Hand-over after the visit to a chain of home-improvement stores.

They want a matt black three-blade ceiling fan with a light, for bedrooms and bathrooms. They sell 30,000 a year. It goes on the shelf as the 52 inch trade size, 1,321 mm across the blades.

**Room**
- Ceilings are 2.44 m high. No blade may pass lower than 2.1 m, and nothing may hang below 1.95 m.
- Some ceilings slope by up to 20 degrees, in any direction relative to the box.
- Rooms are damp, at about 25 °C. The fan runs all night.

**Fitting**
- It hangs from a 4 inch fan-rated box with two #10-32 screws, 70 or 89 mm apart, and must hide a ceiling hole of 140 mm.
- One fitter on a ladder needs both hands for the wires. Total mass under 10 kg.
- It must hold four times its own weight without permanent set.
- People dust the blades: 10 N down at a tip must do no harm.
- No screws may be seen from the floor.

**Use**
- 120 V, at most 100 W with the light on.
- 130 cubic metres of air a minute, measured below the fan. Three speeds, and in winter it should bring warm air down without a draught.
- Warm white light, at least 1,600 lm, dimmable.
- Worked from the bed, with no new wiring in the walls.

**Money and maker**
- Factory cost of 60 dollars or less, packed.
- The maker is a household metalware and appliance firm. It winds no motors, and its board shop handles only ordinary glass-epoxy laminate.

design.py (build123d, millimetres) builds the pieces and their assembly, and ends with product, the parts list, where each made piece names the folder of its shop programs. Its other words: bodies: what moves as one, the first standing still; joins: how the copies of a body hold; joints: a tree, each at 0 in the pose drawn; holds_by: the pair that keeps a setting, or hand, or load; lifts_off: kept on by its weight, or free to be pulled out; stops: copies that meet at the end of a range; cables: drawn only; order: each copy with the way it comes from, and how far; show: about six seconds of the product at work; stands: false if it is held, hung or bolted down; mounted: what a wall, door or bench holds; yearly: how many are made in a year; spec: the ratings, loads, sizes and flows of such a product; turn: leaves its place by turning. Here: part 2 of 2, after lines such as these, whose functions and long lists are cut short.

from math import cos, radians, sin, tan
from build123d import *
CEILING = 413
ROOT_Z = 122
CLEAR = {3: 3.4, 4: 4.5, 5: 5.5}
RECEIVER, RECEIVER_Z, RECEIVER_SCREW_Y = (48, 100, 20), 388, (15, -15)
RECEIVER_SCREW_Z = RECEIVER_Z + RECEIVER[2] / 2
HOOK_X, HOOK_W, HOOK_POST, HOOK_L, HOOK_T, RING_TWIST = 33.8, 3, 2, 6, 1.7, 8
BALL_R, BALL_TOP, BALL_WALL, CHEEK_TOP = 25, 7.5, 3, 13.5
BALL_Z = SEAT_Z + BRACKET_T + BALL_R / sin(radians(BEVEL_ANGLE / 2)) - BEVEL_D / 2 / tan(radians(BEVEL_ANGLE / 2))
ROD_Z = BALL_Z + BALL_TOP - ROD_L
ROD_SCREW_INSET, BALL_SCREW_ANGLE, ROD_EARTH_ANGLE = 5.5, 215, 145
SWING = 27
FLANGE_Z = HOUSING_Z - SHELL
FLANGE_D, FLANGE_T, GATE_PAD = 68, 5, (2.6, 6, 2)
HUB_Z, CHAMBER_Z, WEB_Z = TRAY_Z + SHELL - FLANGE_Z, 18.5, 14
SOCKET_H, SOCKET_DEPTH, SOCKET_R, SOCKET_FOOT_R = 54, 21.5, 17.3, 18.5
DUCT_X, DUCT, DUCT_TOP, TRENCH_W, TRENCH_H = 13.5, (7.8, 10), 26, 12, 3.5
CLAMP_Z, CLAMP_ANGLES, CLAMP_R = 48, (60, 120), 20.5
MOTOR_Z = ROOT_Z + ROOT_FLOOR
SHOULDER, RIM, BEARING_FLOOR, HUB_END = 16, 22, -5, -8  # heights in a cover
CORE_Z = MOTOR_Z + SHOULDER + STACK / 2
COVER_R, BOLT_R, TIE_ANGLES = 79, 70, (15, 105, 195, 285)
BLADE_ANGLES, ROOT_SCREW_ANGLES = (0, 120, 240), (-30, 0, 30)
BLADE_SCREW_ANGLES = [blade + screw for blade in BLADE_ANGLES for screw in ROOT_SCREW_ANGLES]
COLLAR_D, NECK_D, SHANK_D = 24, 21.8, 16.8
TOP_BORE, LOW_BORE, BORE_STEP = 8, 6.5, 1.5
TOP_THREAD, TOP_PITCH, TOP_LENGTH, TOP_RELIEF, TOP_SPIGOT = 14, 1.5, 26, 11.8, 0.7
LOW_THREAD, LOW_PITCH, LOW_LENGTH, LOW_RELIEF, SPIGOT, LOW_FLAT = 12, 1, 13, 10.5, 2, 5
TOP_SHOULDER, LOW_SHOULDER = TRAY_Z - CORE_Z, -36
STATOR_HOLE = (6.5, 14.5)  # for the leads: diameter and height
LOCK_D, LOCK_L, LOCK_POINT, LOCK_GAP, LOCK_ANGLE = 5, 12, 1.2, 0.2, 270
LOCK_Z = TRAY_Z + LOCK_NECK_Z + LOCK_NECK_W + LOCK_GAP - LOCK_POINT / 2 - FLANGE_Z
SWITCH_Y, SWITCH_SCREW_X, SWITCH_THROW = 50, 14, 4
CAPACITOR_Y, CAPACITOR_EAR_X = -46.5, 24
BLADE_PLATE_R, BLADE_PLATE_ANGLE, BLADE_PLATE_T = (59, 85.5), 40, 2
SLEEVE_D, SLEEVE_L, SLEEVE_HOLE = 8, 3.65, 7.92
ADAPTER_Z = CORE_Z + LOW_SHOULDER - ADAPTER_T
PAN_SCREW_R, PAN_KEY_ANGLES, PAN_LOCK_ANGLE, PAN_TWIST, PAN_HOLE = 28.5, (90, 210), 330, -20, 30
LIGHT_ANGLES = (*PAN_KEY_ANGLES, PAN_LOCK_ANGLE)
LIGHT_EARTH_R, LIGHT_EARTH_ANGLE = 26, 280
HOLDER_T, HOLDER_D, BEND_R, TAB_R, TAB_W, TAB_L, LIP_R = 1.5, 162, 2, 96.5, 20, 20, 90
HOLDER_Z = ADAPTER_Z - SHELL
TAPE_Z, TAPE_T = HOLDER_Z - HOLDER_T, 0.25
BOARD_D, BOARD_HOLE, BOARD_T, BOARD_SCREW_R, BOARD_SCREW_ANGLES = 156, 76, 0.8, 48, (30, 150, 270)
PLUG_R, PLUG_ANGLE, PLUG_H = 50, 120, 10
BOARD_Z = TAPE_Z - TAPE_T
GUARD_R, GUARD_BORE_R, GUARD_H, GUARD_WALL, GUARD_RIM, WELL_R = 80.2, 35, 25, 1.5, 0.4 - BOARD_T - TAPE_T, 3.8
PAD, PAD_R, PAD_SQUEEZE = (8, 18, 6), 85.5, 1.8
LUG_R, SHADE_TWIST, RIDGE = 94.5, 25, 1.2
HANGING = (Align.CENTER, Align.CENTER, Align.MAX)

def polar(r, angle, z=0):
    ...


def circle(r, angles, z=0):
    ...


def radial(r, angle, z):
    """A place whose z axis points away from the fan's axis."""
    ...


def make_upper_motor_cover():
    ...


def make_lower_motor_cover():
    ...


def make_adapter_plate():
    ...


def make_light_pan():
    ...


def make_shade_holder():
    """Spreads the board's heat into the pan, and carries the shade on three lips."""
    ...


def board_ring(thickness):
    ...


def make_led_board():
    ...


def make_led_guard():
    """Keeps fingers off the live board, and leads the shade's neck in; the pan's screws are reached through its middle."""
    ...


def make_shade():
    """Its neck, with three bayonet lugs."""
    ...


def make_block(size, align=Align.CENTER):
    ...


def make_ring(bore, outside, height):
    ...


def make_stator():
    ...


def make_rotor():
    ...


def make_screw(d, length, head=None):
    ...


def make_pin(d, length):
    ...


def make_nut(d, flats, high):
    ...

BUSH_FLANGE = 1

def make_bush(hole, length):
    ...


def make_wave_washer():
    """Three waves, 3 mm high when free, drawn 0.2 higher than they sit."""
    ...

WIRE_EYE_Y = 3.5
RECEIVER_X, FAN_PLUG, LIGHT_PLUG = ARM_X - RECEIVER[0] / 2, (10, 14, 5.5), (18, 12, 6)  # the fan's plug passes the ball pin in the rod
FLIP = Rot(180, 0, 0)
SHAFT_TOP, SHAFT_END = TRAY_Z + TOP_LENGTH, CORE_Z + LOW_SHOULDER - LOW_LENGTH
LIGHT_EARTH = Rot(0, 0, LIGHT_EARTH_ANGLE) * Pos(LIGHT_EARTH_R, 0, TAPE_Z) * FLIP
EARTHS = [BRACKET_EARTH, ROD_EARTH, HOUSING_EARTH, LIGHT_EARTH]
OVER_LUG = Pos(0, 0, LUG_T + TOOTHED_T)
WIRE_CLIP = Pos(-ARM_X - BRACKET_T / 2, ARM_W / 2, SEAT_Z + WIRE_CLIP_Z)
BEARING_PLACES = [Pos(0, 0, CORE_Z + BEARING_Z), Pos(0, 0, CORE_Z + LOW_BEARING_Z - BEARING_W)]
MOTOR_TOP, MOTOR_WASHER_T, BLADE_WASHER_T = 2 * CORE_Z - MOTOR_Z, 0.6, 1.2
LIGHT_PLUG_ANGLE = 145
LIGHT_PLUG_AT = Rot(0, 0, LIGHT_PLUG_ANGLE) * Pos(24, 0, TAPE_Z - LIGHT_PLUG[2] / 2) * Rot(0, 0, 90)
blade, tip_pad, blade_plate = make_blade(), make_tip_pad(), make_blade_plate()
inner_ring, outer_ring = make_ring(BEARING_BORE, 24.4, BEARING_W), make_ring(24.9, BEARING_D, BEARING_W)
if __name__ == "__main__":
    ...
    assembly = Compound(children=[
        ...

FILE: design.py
        radial(NECK_D / 2, 0, CORE_Z + STATOR_HOLE[1]) * make_bush(STATOR_HOLE[0], 7.5),  # Stator bush-1
        Pos(0, 0, SHAFT_TOP) * make_bush(TOP_BORE, 16),  # End bush-1
        Pos(0, 0, SHAFT_END) * FLIP * make_bush(LOW_BORE, 7.5),  # Lower bush-1
        Pos(0, 0, CORE_Z) * make_stator(),  # Stator-1
        Pos(0, 0, CORE_Z) * make_rotor(),  # Rotor-1
        *[place * inner_ring for place in BEARING_PLACES],  # Bearing inner ring

        *[place * outer_ring for place in BEARING_PLACES],  # Bearing outer ring
        Pos(0, 0, MOTOR_Z + BEARING_FLOOR) * make_wave_washer(),  # Wave washer-1
        Pos(0, 0, MOTOR_TOP) * FLIP * make_upper_motor_cover(),  # Upper motor cover-1
        Pos(0, 0, MOTOR_Z) * make_lower_motor_cover(),  # Lower motor cover-1
        *[Pos(at) * make_ring(5.3, 10, MOTOR_WASHER_T) for at in circle(BOLT_R, TIE_ANGLES, MOTOR_TOP)],  # Motor washer
        *[Pos(at) * make_screw(5, 45) for at in circle(BOLT_R, TIE_ANGLES, MOTOR_TOP + MOTOR_WASHER_T)],  # Motor screw
        *[Pos(0, 0, ROOT_Z) * Rot(0, 0, angle) * blade for angle in BLADE_ANGLES],  # Blade
        *[Pos(at) * make_ring(CLEAR[5], SLEEVE_D, SLEEVE_L) for at in circle(BOLT_R, BLADE_SCREW_ANGLES, ROOT_Z)],  # Blade sleeve
        *[Pos(0, 0, ROOT_Z) * Rot(0, 0, angle) * tip_pad for angle in BLADE_ANGLES],  # Tip pad
        *[Pos(0, 0, ROOT_Z) * Rot(0, 0, angle) * blade_plate for angle in BLADE_ANGLES],  # Blade plate
        *[Pos(at) * FLIP * make_ring(5.1, 9.2, BLADE_WASHER_T) for at in circle(BOLT_R, BLADE_SCREW_ANGLES, ROOT_Z - BLADE_PLATE_T)],  # Blade lock washer
        *[Pos(at) * FLIP * make_screw(5, 16) for at in circle(BOLT_R, BLADE_SCREW_ANGLES, ROOT_Z - BLADE_PLATE_T - BLADE_WASHER_T)],  # Blade screw
        Pos(0, 0, ADAPTER_Z) * make_adapter_plate(),  # Adapter plate-1
        Pos(0, 0, ADAPTER_Z) * FLIP * make_ring(13, 20.5, 1),  # Lock washer-1
        Pos(0, 0, ADAPTER_Z - 1) * FLIP * make_nut(LOW_THREAD, 18, 6),  # Shaft nut-1
        Pos(0, 0, ADAPTER_Z) * make_light_pan(),  # Light pan-1
        Pos(0, 0, HOLDER_Z) * make_shade_holder(),  # Shade holder-1
        *[Pos(at) * FLIP * make_screw(4, 8) for at in circle(PAN_SCREW_R, LIGHT_ANGLES, TAPE_Z)],  # Pan screw
        LIGHT_EARTH * Pos(0, 0, -HOLDER_T) * make_pin(4, 10),  # Light earth stud-1
        LIGHT_EARTH * OVER_LUG * make_nut(4, 7, 3.2),  # Earth nut-2
        Pos(0, 0, TAPE_Z) * FLIP * board_ring(TAPE_T),  # Thermal tape-1
        Pos(0, 0, BOARD_Z) * FLIP * make_led_board(),  # LED board-1
        Pos(0, 0, BOARD_Z - BOARD_T) * FLIP * make_led_guard(),  # LED guard-1
        *[Pos(at) * FLIP * make_ring(3.2, 7, 0.5) for at in circle(BOARD_SCREW_R, BOARD_SCREW_ANGLES, BOARD_Z - BOARD_T - GUARD_WALL)],  # Board washer
        *[Pos(at) * FLIP * make_screw(3, 10) for at in circle(BOARD_SCREW_R, BOARD_SCREW_ANGLES, BOARD_Z - BOARD_T - GUARD_WALL - 0.5)],  # Board screw
        *[Pos(at) * make_nut(3, 5.5, 4) for at in circle(BOARD_SCREW_R, BOARD_SCREW_ANGLES, ADAPTER_Z)],  # Board nut
        LIGHT_PLUG_AT * make_block(LIGHT_PLUG),  # Light plug-1
        *[Rot(0, 0, angle) * Pos(PAD_R, 0, TAPE_Z) * make_block(PAD, HANGING) for angle in LIGHT_ANGLES],  # Shade pad
        Location() * make_shade(),  # Shade-1
    ])


def copies(name, count):
    return [f"{name}-{k + 1}" for k in range(count)]


def made(folder, material, finish, **more):
    return {"folder": folder, "material": material, "finish": finish, **more}


def bought(name, material, finish, **more):
    return {"bought": name, "material": material, "finish": finish, **more}


def thread(male, d, pitch, z0, z1, place=Location()):
    return {"male": male, "d": d, "pitch": pitch, "from": list((place * Pos(0, 0, z0)).position), "to": list((place * Pos(0, 0, z1)).position)}


BLACK = "#1d1f22 paint"
UP, DOWN, RIGHT, LEFT, BACK, FRONT = (0, 0, 1), (0, 0, -1), (1, 0, 0), (-1, 0, 0), (0, 1, 0), (0, -1, 0)


def put(names, way, travel, **more):
    return {"put": [names] if isinstance(names, str) else names, "from": list(way), "travel": travel, **more}


def wire(colour, *way, d=1.6):
    """Leads with FEP insulation: 1.6 is 20 AWG, 1.9 is 18 AWG."""
    return {"d": d, "finish": f"{colour} plastic", "through": [[body, list(at), list(heading)] for body, at, heading in way]}


def backward(way):
    return [(body, at, [-v for v in heading]) for body, at, heading in way[::-1]]


def in_shaft(k, z):
    """The place of the k-th wire in the shaft's upper bore: the stator's four and the light's two, round the earth."""
    return "hanger", polar(2.4 * (k < 6), 60 * k - 90, z), DOWN


def in_rod(k):
    """Down the rod, past both pins."""
    x, y, _ = polar(1.8 * (k < 4), 90 * k)
    return [("hanger", (5.5 + x, 5.5 + y, z), DOWN) for z in (BALL_Z + BALL_TOP, ROD_Z)]


def from_plug(k):
    """From the receiver's socket in a slack loop into the rod."""
    x, y = RECEIVER_X + 2 * k - 3, -(RECEIVER[1] + FAN_PLUG[1]) / 2
    return [("ceiling", (x, y, RECEIVER_SCREW_Z), FRONT), ("ceiling", (x, y + 5, RECEIVER_Z - 5), BACK), *in_rod(k)]


def to_tray(k):
    """From the coupling's chamber down its duct and along its trench, in two rows of four."""
    y, row = 2 * (k % 4) - 3, k // 4
    x, z = DUCT_X - 1.2 + 2.4 * row, FLANGE_Z - FLANGE_T - 0.8 + 2.4 * row
    return [("hanger", (x - 3, y, FLANGE_Z + CHAMBER_Z + 3 + 2 * row), RIGHT), *[("hanger", (x, y, FLANGE_Z + h), DOWN) for h in (CHAMBER_Z - 1, -2)],
            *[("hanger", (r, y, z), RIGHT) for r in (x + 4, FLANGE_D / 2 + 1)]]

def to_stator(k):
    """From the tray back up the duct, down the shaft inside the upper bearing, and out to the windings."""
    y, z, _ = polar(1.6, 90 * k + 45)
    z += CORE_Z + STATOR_HOLE[1]
    return [*backward(to_tray(k)), in_shaft(k, SHAFT_TOP + BUSH_FLANGE), in_shaft(k, z + 5), *[("hanger", (x, y, z), RIGHT) for x in (TOP_BORE / 2, COLLAR_D / 2)],
            ("hanger", polar(34.5, 8 * k - 12, CORE_Z + 14), RIGHT)]


def on_light_plug(k, end):
    return "hanger", (LIGHT_PLUG_AT * Pos(end * LIGHT_PLUG[0] / 2, 4 * (k - 5))).position, polar(1, LIGHT_PLUG_ANGLE + 90)


def to_light(k):
    """Right through the shaft, to the light's plug."""
    return [in_shaft(k, SHAFT_TOP + BUSH_FLANGE), in_shaft(k, CORE_Z + 2 * BORE_STEP + 5),
            *[("hanger", polar(1.3, 120 * k - 360, z), DOWN) for z in (CORE_Z, SHAFT_END - BUSH_FLANGE)],
            ("hanger", polar(28 - 2 * k, 90, SHAFT_END - 6), BACK), on_light_plug(k, -1)]


def past_pan_screw(k):
    return "hanger", polar(29 - 2 * k, PAN_KEY_ANGLES[1], TAPE_Z - 5), polar(1, PAN_KEY_ANGLES[1] + 90)


def to_board(k):
    """From the light's plug under the guard, to the board's terminal."""
    angle, z = 3 * (k - 4.5) - PLUG_ANGLE, BOARD_Z - BOARD_T
    return [on_light_plug(k, 1), past_pan_screw(k), *[("hanger", polar(r, angle, z - 1), polar(1, angle)) for r in (GUARD_BORE_R - 1, GUARD_BORE_R + 3)],
            ("hanger", polar(PLUG_R - 7, angle, z - PLUG_H), DOWN), ("hanger", polar(PLUG_R, angle, z - PLUG_H), UP)]


LEAD_Z = FLANGE_Z - 10


def to_switch(k):
    return [("hanger", polar(40, 45, LEAD_Z), polar(1, 135)), ("hanger", (3 * k - 3, SWITCH_Y - 6.5, FLANGE_Z - 8), BACK)]


def to_capacitor(side):
    return [("hanger", (side * 40, -18, LEAD_Z), FRONT), ("hanger", (side * 18.5, CAPACITOR_Y + 8, LEAD_Z), (-side, 0, 0))]


BRACKET_LUG, ROD_LUG, HOUSING_LUG, LIGHT_LUG = [(place * Pos(-11.5, 0, 1.6)).position for place in EARTHS]
WIRING = [
    # Supply, back over the receiver into the box; the wire nuts that join it to the house's cable are left out
    *[wire(colour, ("ceiling", (x, 40, CEILING - 2), BACK), ("ceiling", (x, 58, CEILING - 9), DOWN), ("ceiling", (x, RECEIVER[1] / 2, RECEIVER_Z + 8), FRONT), d=1.9)
      for colour, x in (("black", -5), ("white", 5))],
    # Earth: bracket, rod, housing and light, each on a screw of its own
    wire("green", ("ceiling", (-34, 32, CEILING - 1), DOWN), ("ceiling", BRACKET_LUG, DOWN), d=1.9),
    wire("green", ("ceiling", BRACKET_LUG, UP), *[("ceiling", (WIRE_CLIP * Pos(x, WIRE_EYE_Y)).position, RIGHT) for x in (-5, 3)], ("hanger", ROD_LUG, DOWN), d=1.9),
    wire("green", ("hanger", ROD_LUG, UP), *in_rod(4), *to_tray(5), ("hanger", HOUSING_LUG, RIGHT), d=1.9),
    wire("green", ("hanger", HOUSING_LUG, LEFT), *backward(to_tray(6)), *to_light(6), d=1.9),
    wire("green", on_light_plug(6, 1), past_pan_screw(6), ("hanger", LIGHT_LUG, polar(1, LIGHT_EARTH_ANGLE)), d=1.9),
    # Motor: the main winding lies between live and neutral, the auxiliary behind capacitor and reverse switch
    wire("black", *from_plug(0), *to_tray(4), *to_capacitor(1)),
    wire("white", *from_plug(1), *to_tray(7), *to_switch(3)),
    wire("black", *backward(to_capacitor(1)), *to_stator(0)),
    wire("white", *backward(to_switch(3)), *to_stator(1)),
    wire("red", *backward(to_capacitor(-1)), ("hanger", polar(40, 135, LEAD_Z), polar(1, 45)), to_switch(-1)[-1]),
    wire("yellow", *backward(to_switch(2)), *to_stator(2)),
    wire("grey", *backward(to_switch(1)), *to_stator(3)),
    # Light: the blue lead is the dimmed live, and goes to the terminal's fused pole
    wire("blue", *from_plug(2), *to_light(5)), wire("blue", *to_board(5)),
    wire("white", *from_plug(3), *to_light(4)), wire("white", *to_board(4)),
]

COVER_RAISED = {"aside": {"Coupling cover-1": [0, 0, 60], "Grommet-1": [0, 0, 60]}}
CANOPY_LOWERED = {"aside": {"Canopy-1": [0, 0, -87], "Trim ring-1": [0, 0, -87]}}
BUSHES = ["Stator bush-1", "End bush-1", "Lower bush-1"]
SWITCH, BEARING = "reversing slide switch DPDT 125 V 3 A, cross-linked to four terminals", "BEARING 6203 2Z C3"

product = {
    "name": "Three-blade ceiling fan with light",
    "yearly": 30000,
    "pieces": {
        "Hanger bracket": made("hanger_bracket", "steel HC260LA", BLACK),
        "Canopy": made("canopy", "steel DC01", BLACK),
        "Trim ring": made("trim_ring", "ABS", "#1d1f22 plastic"),
        "Hanger ball": made("hanger_ball", "PA6-GF30", "#1d1f22 plastic"),
        "Downrod": made("downrod", "mild steel S235", BLACK),
        "Coupling cover": made("coupling_cover", "steel DC01", BLACK),
        "Coupling": made("coupling", "aluminium A380", "aluminium",
                         threads=[thread(False, TOP_THREAD, TOP_PITCH, HUB_Z, CHAMBER_Z),
                                  thread(False, LOCK_D, 0.8, TOP_THREAD / 2, SOCKET_R, radial(0, LOCK_ANGLE, LOCK_Z))]),
        "Wiring tray": made("wiring_tray", "galvanised steel DX51D", "zinc steel"),
        "Upper housing": made("upper_housing", "steel DC01", BLACK),
        "Shaft": made("shaft", "free-cutting steel 11SMnPb30", "zinc steel",
                      threads=[thread(True, TOP_THREAD, TOP_PITCH, TOP_SHOULDER + TOP_SPIGOT + 3, TOP_SHOULDER + TOP_LENGTH),
                               thread(True, LOW_THREAD, LOW_PITCH, LOW_SHOULDER - LOW_LENGTH, LOW_SHOULDER - SPIGOT - 2)]),
        "Upper motor cover": made("upper_motor_cover", "aluminium A380", BLACK),
        "Lower motor cover": made("lower_motor_cover", "aluminium A380", BLACK),
        "Blade": made("blade", "PC/ABS", BLACK),
        "Blade plate": made("blade_plate", "galvanised steel DX51D", "zinc steel"),
        "Adapter plate": made("adapter_plate", "galvanised steel DX51D", "zinc steel"),
        "Light pan": made("light_pan", "steel DC01", BLACK),
        "Shade holder": made("shade_holder", "aluminium 5052-H32", "aluminium"),
        "LED board": made("led_board", "FR4", "white plastic"),
        "LED guard": made("led_guard", "PC V0", "clear"),
        "Shade": bought("opal glass shade 235 x 106.5 with bayonet neck", "glass", "#fff3e2 opal"),
        "Shade pad": bought("self-adhesive silicone foam pad 18 x 8 x 6", "foam", "white foam"),
        "Tip pad": bought("self-adhesive soft silicone pad 10 x 3, round", "silicone", "black rubber"),
        "Thermal tape": bought("double-sided thermal adhesive tape 0.25, 1 W/mK, ring 156 x 76", "silicone", "white rubber"),
        "Stator": bought("fan motor stator 127 x 20, wound, 120 V 59 W, with thermal cut-out", "steel", "copper", grams=2100),
        "Rotor": bought("squirrel-cage rotor ring 153 x 20", "steel", "steel", grams=750),
        # The receiver is bought as a set with its radio handset, which is not drawn
        "Receiver": bought("fan remote receiver 120 V 1.5 A, fused, three speeds and dimmer, with its handset", "ABS V0", "black plastic", grams=130,
                           threads=[thread(False, 4, 0.7, -8, 0, Pos(0, y) * radial(RECEIVER[0] / 2, 0, 0)) for y in RECEIVER_SCREW_Y]),
        "Fan plug": bought("4-pole crimp plug 250 V 3 A", "PA6 V0", "white plastic", grams=2),
        "Light plug": bought("3-pole plug and socket 250 V 3 A, with self-adhesive base", "PA6 V0", "white plastic", grams=3),
        "Run capacitor": bought("motor run capacitor CBB61 4.5 uF 250 V", "PBT-GF30 V0", "black plastic", grams=20),
        "Reverse switch": bought(SWITCH, "steel", "zinc steel", grams=7, threads=[thread(False, 3, 0.5, -2, 0, Pos(s * SWITCH_SCREW_X, 0)) for s in (1, -1)]),
        "Switch slider": bought(SWITCH, "PA6", "black plastic", grams=1),
        "Grommet": bought("rubber grommet 25 x 32", "rubber EPDM", "black rubber"),  # it grips the rod, and so keeps the coupling cover down
        **{name: bought("barbed cable bush 6.5 x 7.5", "silicone", "black rubber") for name in ("Stator bush", "Lower bush")},
        "End bush": bought("barbed cable bush 8 x 16", "silicone", "black rubber"),
        "Wire clip": bought("edge cable clip for 2 mm sheet", "PA6", "black plastic"),
        "Earth lug": bought("ring terminal M4", "copper", "tin"),
        "Clevis pin": bought("clevis pin 6x40 with groove", "steel", "zinc steel"),
        "Wave washer": bought("bearing wave washer 39 x 33 x 0.5, free height 3", "spring steel", "blackened steel", flexible=True),
        **{name: bought(BEARING, "steel", "steel") for name in ("Bearing inner ring", "Bearing outer ring")},
        "Blade sleeve": bought("split compression limiter M5, 8 x 3.65", "spring steel", "zinc steel"),
        "Lock screw": bought("cone-point set screw ISO 4027 M5x12 with locking patch", "steel", "blackened steel", threads=[thread(True, LOCK_D, 0.8, 2, LOCK_L)]),
        # Lock washers are drawn as plain rings, pressed flat
        "Blade lock washer": bought("split lock washer DIN 127 M5", "spring steel", "zinc steel"),
        **{name: bought(f"toothed lock washer DIN 6797 M{d}", "spring steel", "zinc steel") for name, d in (("Earth washer", 4), ("Motor washer", 5), ("Lock washer", 12))},
        # Ball, canopy, clamp, housing, switch and pan screws are bought with a locking patch, which their names leave out
        **{name: {"bought": size} for name, size in {
            "Ball pin": "ISO2338 6x35", "Ball screw": "ISO7045 M4x6", "Receiver screw": "ISO7380 M4x8",
            "Earth screw": "ISO7045 M4x5", "Earth stud": "ISO7045 M4x8", "Earth nut": "ISO4032 M4", "Light earth stud": "STUD M4x10",
            "Canopy screw": "ISO7380 M4x8", "Pin clip": "DIN6799 5", "Clamp screw": "ISO7045 M5x10",
            "Housing screw": "ISO7045 M4x6", "Capacitor screw": "ISO7045 M4x10", "Capacitor nut": "ISO10511 M4", "Switch screw": "ISO7045 M3x4",
            "Motor screw": "ISO7045 M5x45", "Blade screw": "ISO7045 M5x16", "Shaft nut": "ISO4035 M12x1", "Pan screw": "ISO7045 M4x8",
            "Board screw": "ISO7045 M3x10", "Board washer": "ISO7089 M3", "Board nut": "ISO10511 M3"}.items()},
    },
    "bodies": {
        "ceiling": ["Hanger bracket-1", "Receiver-1", *copies("Receiver screw", 2), "Fan plug-1", "Earth lug-1", "Earth washer-1", "Earth screw-1", "Wire clip-1",
                    "Canopy-1", *copies("Canopy screw", 4), "Trim ring-1"],
        "hanger": ["Hanger ball-1", "Ball pin-1", "Ball screw-1", "Downrod-1", "Coupling cover-1", "Grommet-1", "Coupling-1", "Clevis pin-1", "Pin clip-1",
                   *copies("Clamp screw", 2), "Lock screw-1", "Wiring tray-1", "Upper housing-1", *copies("Housing screw", 3), "Run capacitor-1", "Capacitor screw-1",
                   "Capacitor nut-1", "Reverse switch-1", *copies("Switch screw", 2), "Shaft-1", "Stator-1", *copies("Bearing inner ring", 2), *BUSHES,
                   "Adapter plate-1", "Lock washer-1", "Shaft nut-1", "Light pan-1", "Shade holder-1", *copies("Pan screw", 3), "Thermal tape-1", "LED board-1",
                   "LED guard-1", *copies("Board washer", 3), *copies("Board screw", 3), *copies("Board nut", 3), "Light plug-1", *copies("Shade pad", 3), "Shade-1",
                   *copies("Earth lug", 4)[1:], *copies("Earth washer", 4)[1:], "Earth screw-2", "Earth stud-1", *copies("Earth nut", 2), "Light earth stud-1"],
        "rotor": ["Rotor-1", "Upper motor cover-1", "Lower motor cover-1", *copies("Motor washer", 4), *copies("Motor screw", 4), "Wave washer-1",
                  *copies("Bearing outer ring", 2), *copies("Blade", 3), *copies("Tip pad", 3), *copies("Blade sleeve", 9), *copies("Blade plate", 3), *copies("Blade lock washer", 9),
                  *copies("Blade screw", 9)],
        "slider": ["Switch slider-1"],
    },
    "joins": [
        ["Stator-1", "Shaft-1", "press"], ["Bearing inner ring-1", "Shaft-1", "press"], ["Bearing inner ring-2", "Shaft-1", "press"],
        ["Bearing outer ring-1", "Upper motor cover-1", "press"], *[[bush, "Shaft-1", "press"] for bush in BUSHES],
        *[[sleeve, f"Blade-{k // 3 + 1}", "press"] for k, sleeve in enumerate(copies("Blade sleeve", 9))],
        *[[pad, f"Blade-{k + 1}", "glue"] for k, pad in enumerate(copies("Tip pad", 3))],
        ["Pin clip-1", "Clevis pin-1", "snap"], ["Wire clip-1", "Hanger bracket-1", "clamp"], ["Fan plug-1", "Receiver-1", "press"],
        ["Light earth stud-1", "Shade holder-1", "press"], ["Thermal tape-1", "Shade holder-1", "glue"], ["LED board-1", "Thermal tape-1", "glue"],
        *[[stuck, "Shade holder-1", "glue"] for stuck in (*copies("Shade pad", 3), "Light plug-1")],
        ["Trim ring-1", "Canopy-1", "snap"],  # it hangs on twist hooks, and only its pips snap
        ["Shade-1", "Shade holder-1", "snap"],  # the lugs' ridges ride over the lips against the pads, which then press the lugs into their seats
    ],
    "joints": [
        # Ceilings steeper than 20 degrees need a longer rod, to keep the blades off them
        {"name": "slope", "type": "ball", "on": "ceiling", "moves": "hanger", "at": [0, 0, BALL_Z], "axis": UP,
         "range": {"tilt": [-SWING, SWING], "lean": [-SWING, SWING], "turn": [-1, 1]}, "lifts_off": True},
        {"name": "fan", "type": "hinge", "on": "hanger", "moves": "rotor", "at": [0, 0, CORE_Z], "axis": DOWN},
        {"name": "reverse", "type": "slide", "on": "hanger", "moves": "slider", "at": [0, SWITCH_Y, FLANGE_Z], "axis": RIGHT, "range": [0, SWITCH_THROW],
         "holds_by": ["Switch slider-1", "Reverse switch-1"]},
    ],
    "stops": [{"joint": joint, "at": s * SWING, "between": ["Downrod-1", "Trim ring-1"]} for joint in ("slope.tilt", "slope.lean") for s in (1, -1)],
    "cables": WIRING,  # threaded through the shaft before the motor is closed, and led down the coupling's duct once that is locked
    "order": [
        # In the factory: the motor with its housing
        {"put": ["Shaft-1"]}, put("Stator-1", UP, 90), put("Stator bush-1", RIGHT, 10), put("End bush-1", UP, 20), put("Lower bush-1", DOWN, 20),
        put(["Bearing inner ring-2", "Bearing outer ring-2"], DOWN, 40),
        {"group": "bottom", "steps": [{"put": ["Lower motor cover-1"]}, put("Wave washer-1", UP, 30)]},
        {"group": "top", "steps": [{"put": ["Upper motor cover-1"]}, put(["Bearing inner ring-1", "Bearing outer ring-1"], DOWN, 30)]},
        put("@bottom", DOWN, 55), put("Rotor-1", UP, 80), put("@top", UP, 65), put(copies("Motor washer", 4), UP, 45), put(copies("Motor screw", 4), UP, 50),
        put("Adapter plate-1", DOWN, 25), put("Lock washer-1", DOWN, 20), put("Shaft nut-1", DOWN, 20),
        put("Wiring tray-1", UP, 40), put("Coupling-1", UP, 30), put("Lock screw-1", FRONT, 15),
        {"group": "housing", "steps": [
            {"put": ["Upper housing-1"]}, put("Run capacitor-1", DOWN, 35), put("Capacitor screw-1", UP, 15), put("Capacitor nut-1", DOWN, 35),
            put("Earth stud-1", UP, 10), put("Earth lug-3", DOWN, 35), put("Earth washer-3", DOWN, 35), put("Earth nut-1", DOWN, 35),
            put(["Reverse switch-1", "Switch slider-1"], DOWN, 40), put(copies("Switch screw", 2), UP, 10)]},
        put("@housing", UP, 90), put(copies("Housing screw", 3), UP, 60),
        # The clamp screws are only started here, and tightened on the rod once it is pinned
        *[put(f"Clamp screw-{k + 1}", polar(1, angle), 15) for k, angle in enumerate(CLAMP_ANGLES)],
        # In the factory: the light as a closed unit, the blades' sleeves and pads, and the bracket
        {"group": "light", "steps": [
            {"put": ["Shade holder-1"]}, put("Light earth stud-1", UP, 15), put("Earth lug-4", DOWN, 25), put("Earth washer-4", DOWN, 25), put("Earth nut-2", DOWN, 25),
            put([*copies("Shade pad", 3), "Light plug-1"], DOWN, 25), put("Thermal tape-1", DOWN, 25), put("LED board-1", DOWN, 25), put("LED guard-1", DOWN, 30),
            put("Light pan-1", UP, 45), put(copies("Board washer", 3), DOWN, 45), put(copies("Board screw", 3), DOWN, 50), put(copies("Board nut", 3), UP, 15)]},
        *[{"group": f"blade {k + 1}", "steps": [{"put": [f"Blade-{k + 1}"]}, put(copies("Blade sleeve", 9)[3 * k:3 * k + 3], DOWN, 15),
                                             put(f"Tip pad-{k + 1}", UP, 15)]} for k in range(3)],
        {"group": "bracket", "steps": [
            {"put": ["Hanger bracket-1"]}, put("Earth lug-1", LEFT, 30), put("Earth washer-1", LEFT, 30), put("Earth screw-1", LEFT, 30), put("Wire clip-1", BACK, 25),
            put(copies("Canopy screw", 4), DOWN, 20)]},
        # On the floor: canopy, ring and cover are threaded on the rod, and the rod is pinned in the coupling
        {"group": "cover", "steps": [{"put": ["Coupling cover-1"]}, put("Grommet-1", UP, 10)]},
        {"group": "rod", "steps": [
            {"put": ["Downrod-1"]}, put("Ball pin-1", BACK, 40), put("Hanger ball-1", DOWN, 155), put("Ball screw-1", polar(1, BALL_SCREW_ANGLE), 25),
            put("Earth lug-2", UP, 15), put("Earth washer-2", polar(1, ROD_EARTH_ANGLE), 25), put("Earth screw-2", polar(1, ROD_EARTH_ANGLE), 25),
            put("Canopy-1", DOWN, 195), put("Trim ring-1", DOWN, 135, turn={"at": [0, 0, 0], "axis": UP, "angle": -RING_TWIST}), put("@cover", DOWN, 30)]},
        put("@rod", UP, 60), put("Clevis pin-1", LEFT, 45, **COVER_RAISED), put("Pin clip-1", UP, 20, **COVER_RAISED),
        # At the ceiling: the ball is hung in the bracket and the receiver wired; the canopy then twists onto its started screws, which a hex key tightens
        {"put": ["@bracket"], "path": [[0, 0, -17], [0, 75, 0]], **CANOPY_LOWERED},
        put("Receiver-1", FRONT, 90, **CANOPY_LOWERED), put(copies("Receiver screw", 2), RIGHT, 30, **CANOPY_LOWERED), put("Fan plug-1", FRONT, 20, **CANOPY_LOWERED),
        *[put(f"@blade {k + 1}", polar(1, angle), 70) for k, angle in enumerate(BLADE_ANGLES)],
        put(copies("Blade plate", 3), DOWN, 25), put(copies("Blade lock washer", 9), DOWN, 25), put(copies("Blade screw", 9), DOWN, 40),
        put(copies("Pan screw", 2), DOWN, 25), put("@light", DOWN, 25, turn={"at": [0, 0, 0], "axis": UP, "angle": -PAN_TWIST}), put("Pan screw-3", DOWN, 50),
        put("Shade-1", DOWN, 40, turn={"at": [0, 0, 0], "axis": UP, "angle": -SHADE_TWIST}),
    ],
    "show": [{"light": True, "seconds": 1}, {"move": {"fan": 1800}, "seconds": 5, "steady": True}],
    "stands": False,
    "mounted": ["Hanger bracket-1"],  # by the outlet box's own two screws
    "spec": {"volts": 120, "watts": 83, "grams": 8290, "size": [None, None, CEILING],
             "loads": [{"on": "Shaft-1", "newtons": 325, "way": DOWN}, {"joint": "fan", "newton_metres": 1.5},
                       {"on": "Blade-1", "newtons": 10, "way": DOWN, "at": [650, 0, ROOT_Z + 22]}]},  # a duster at the tip
}
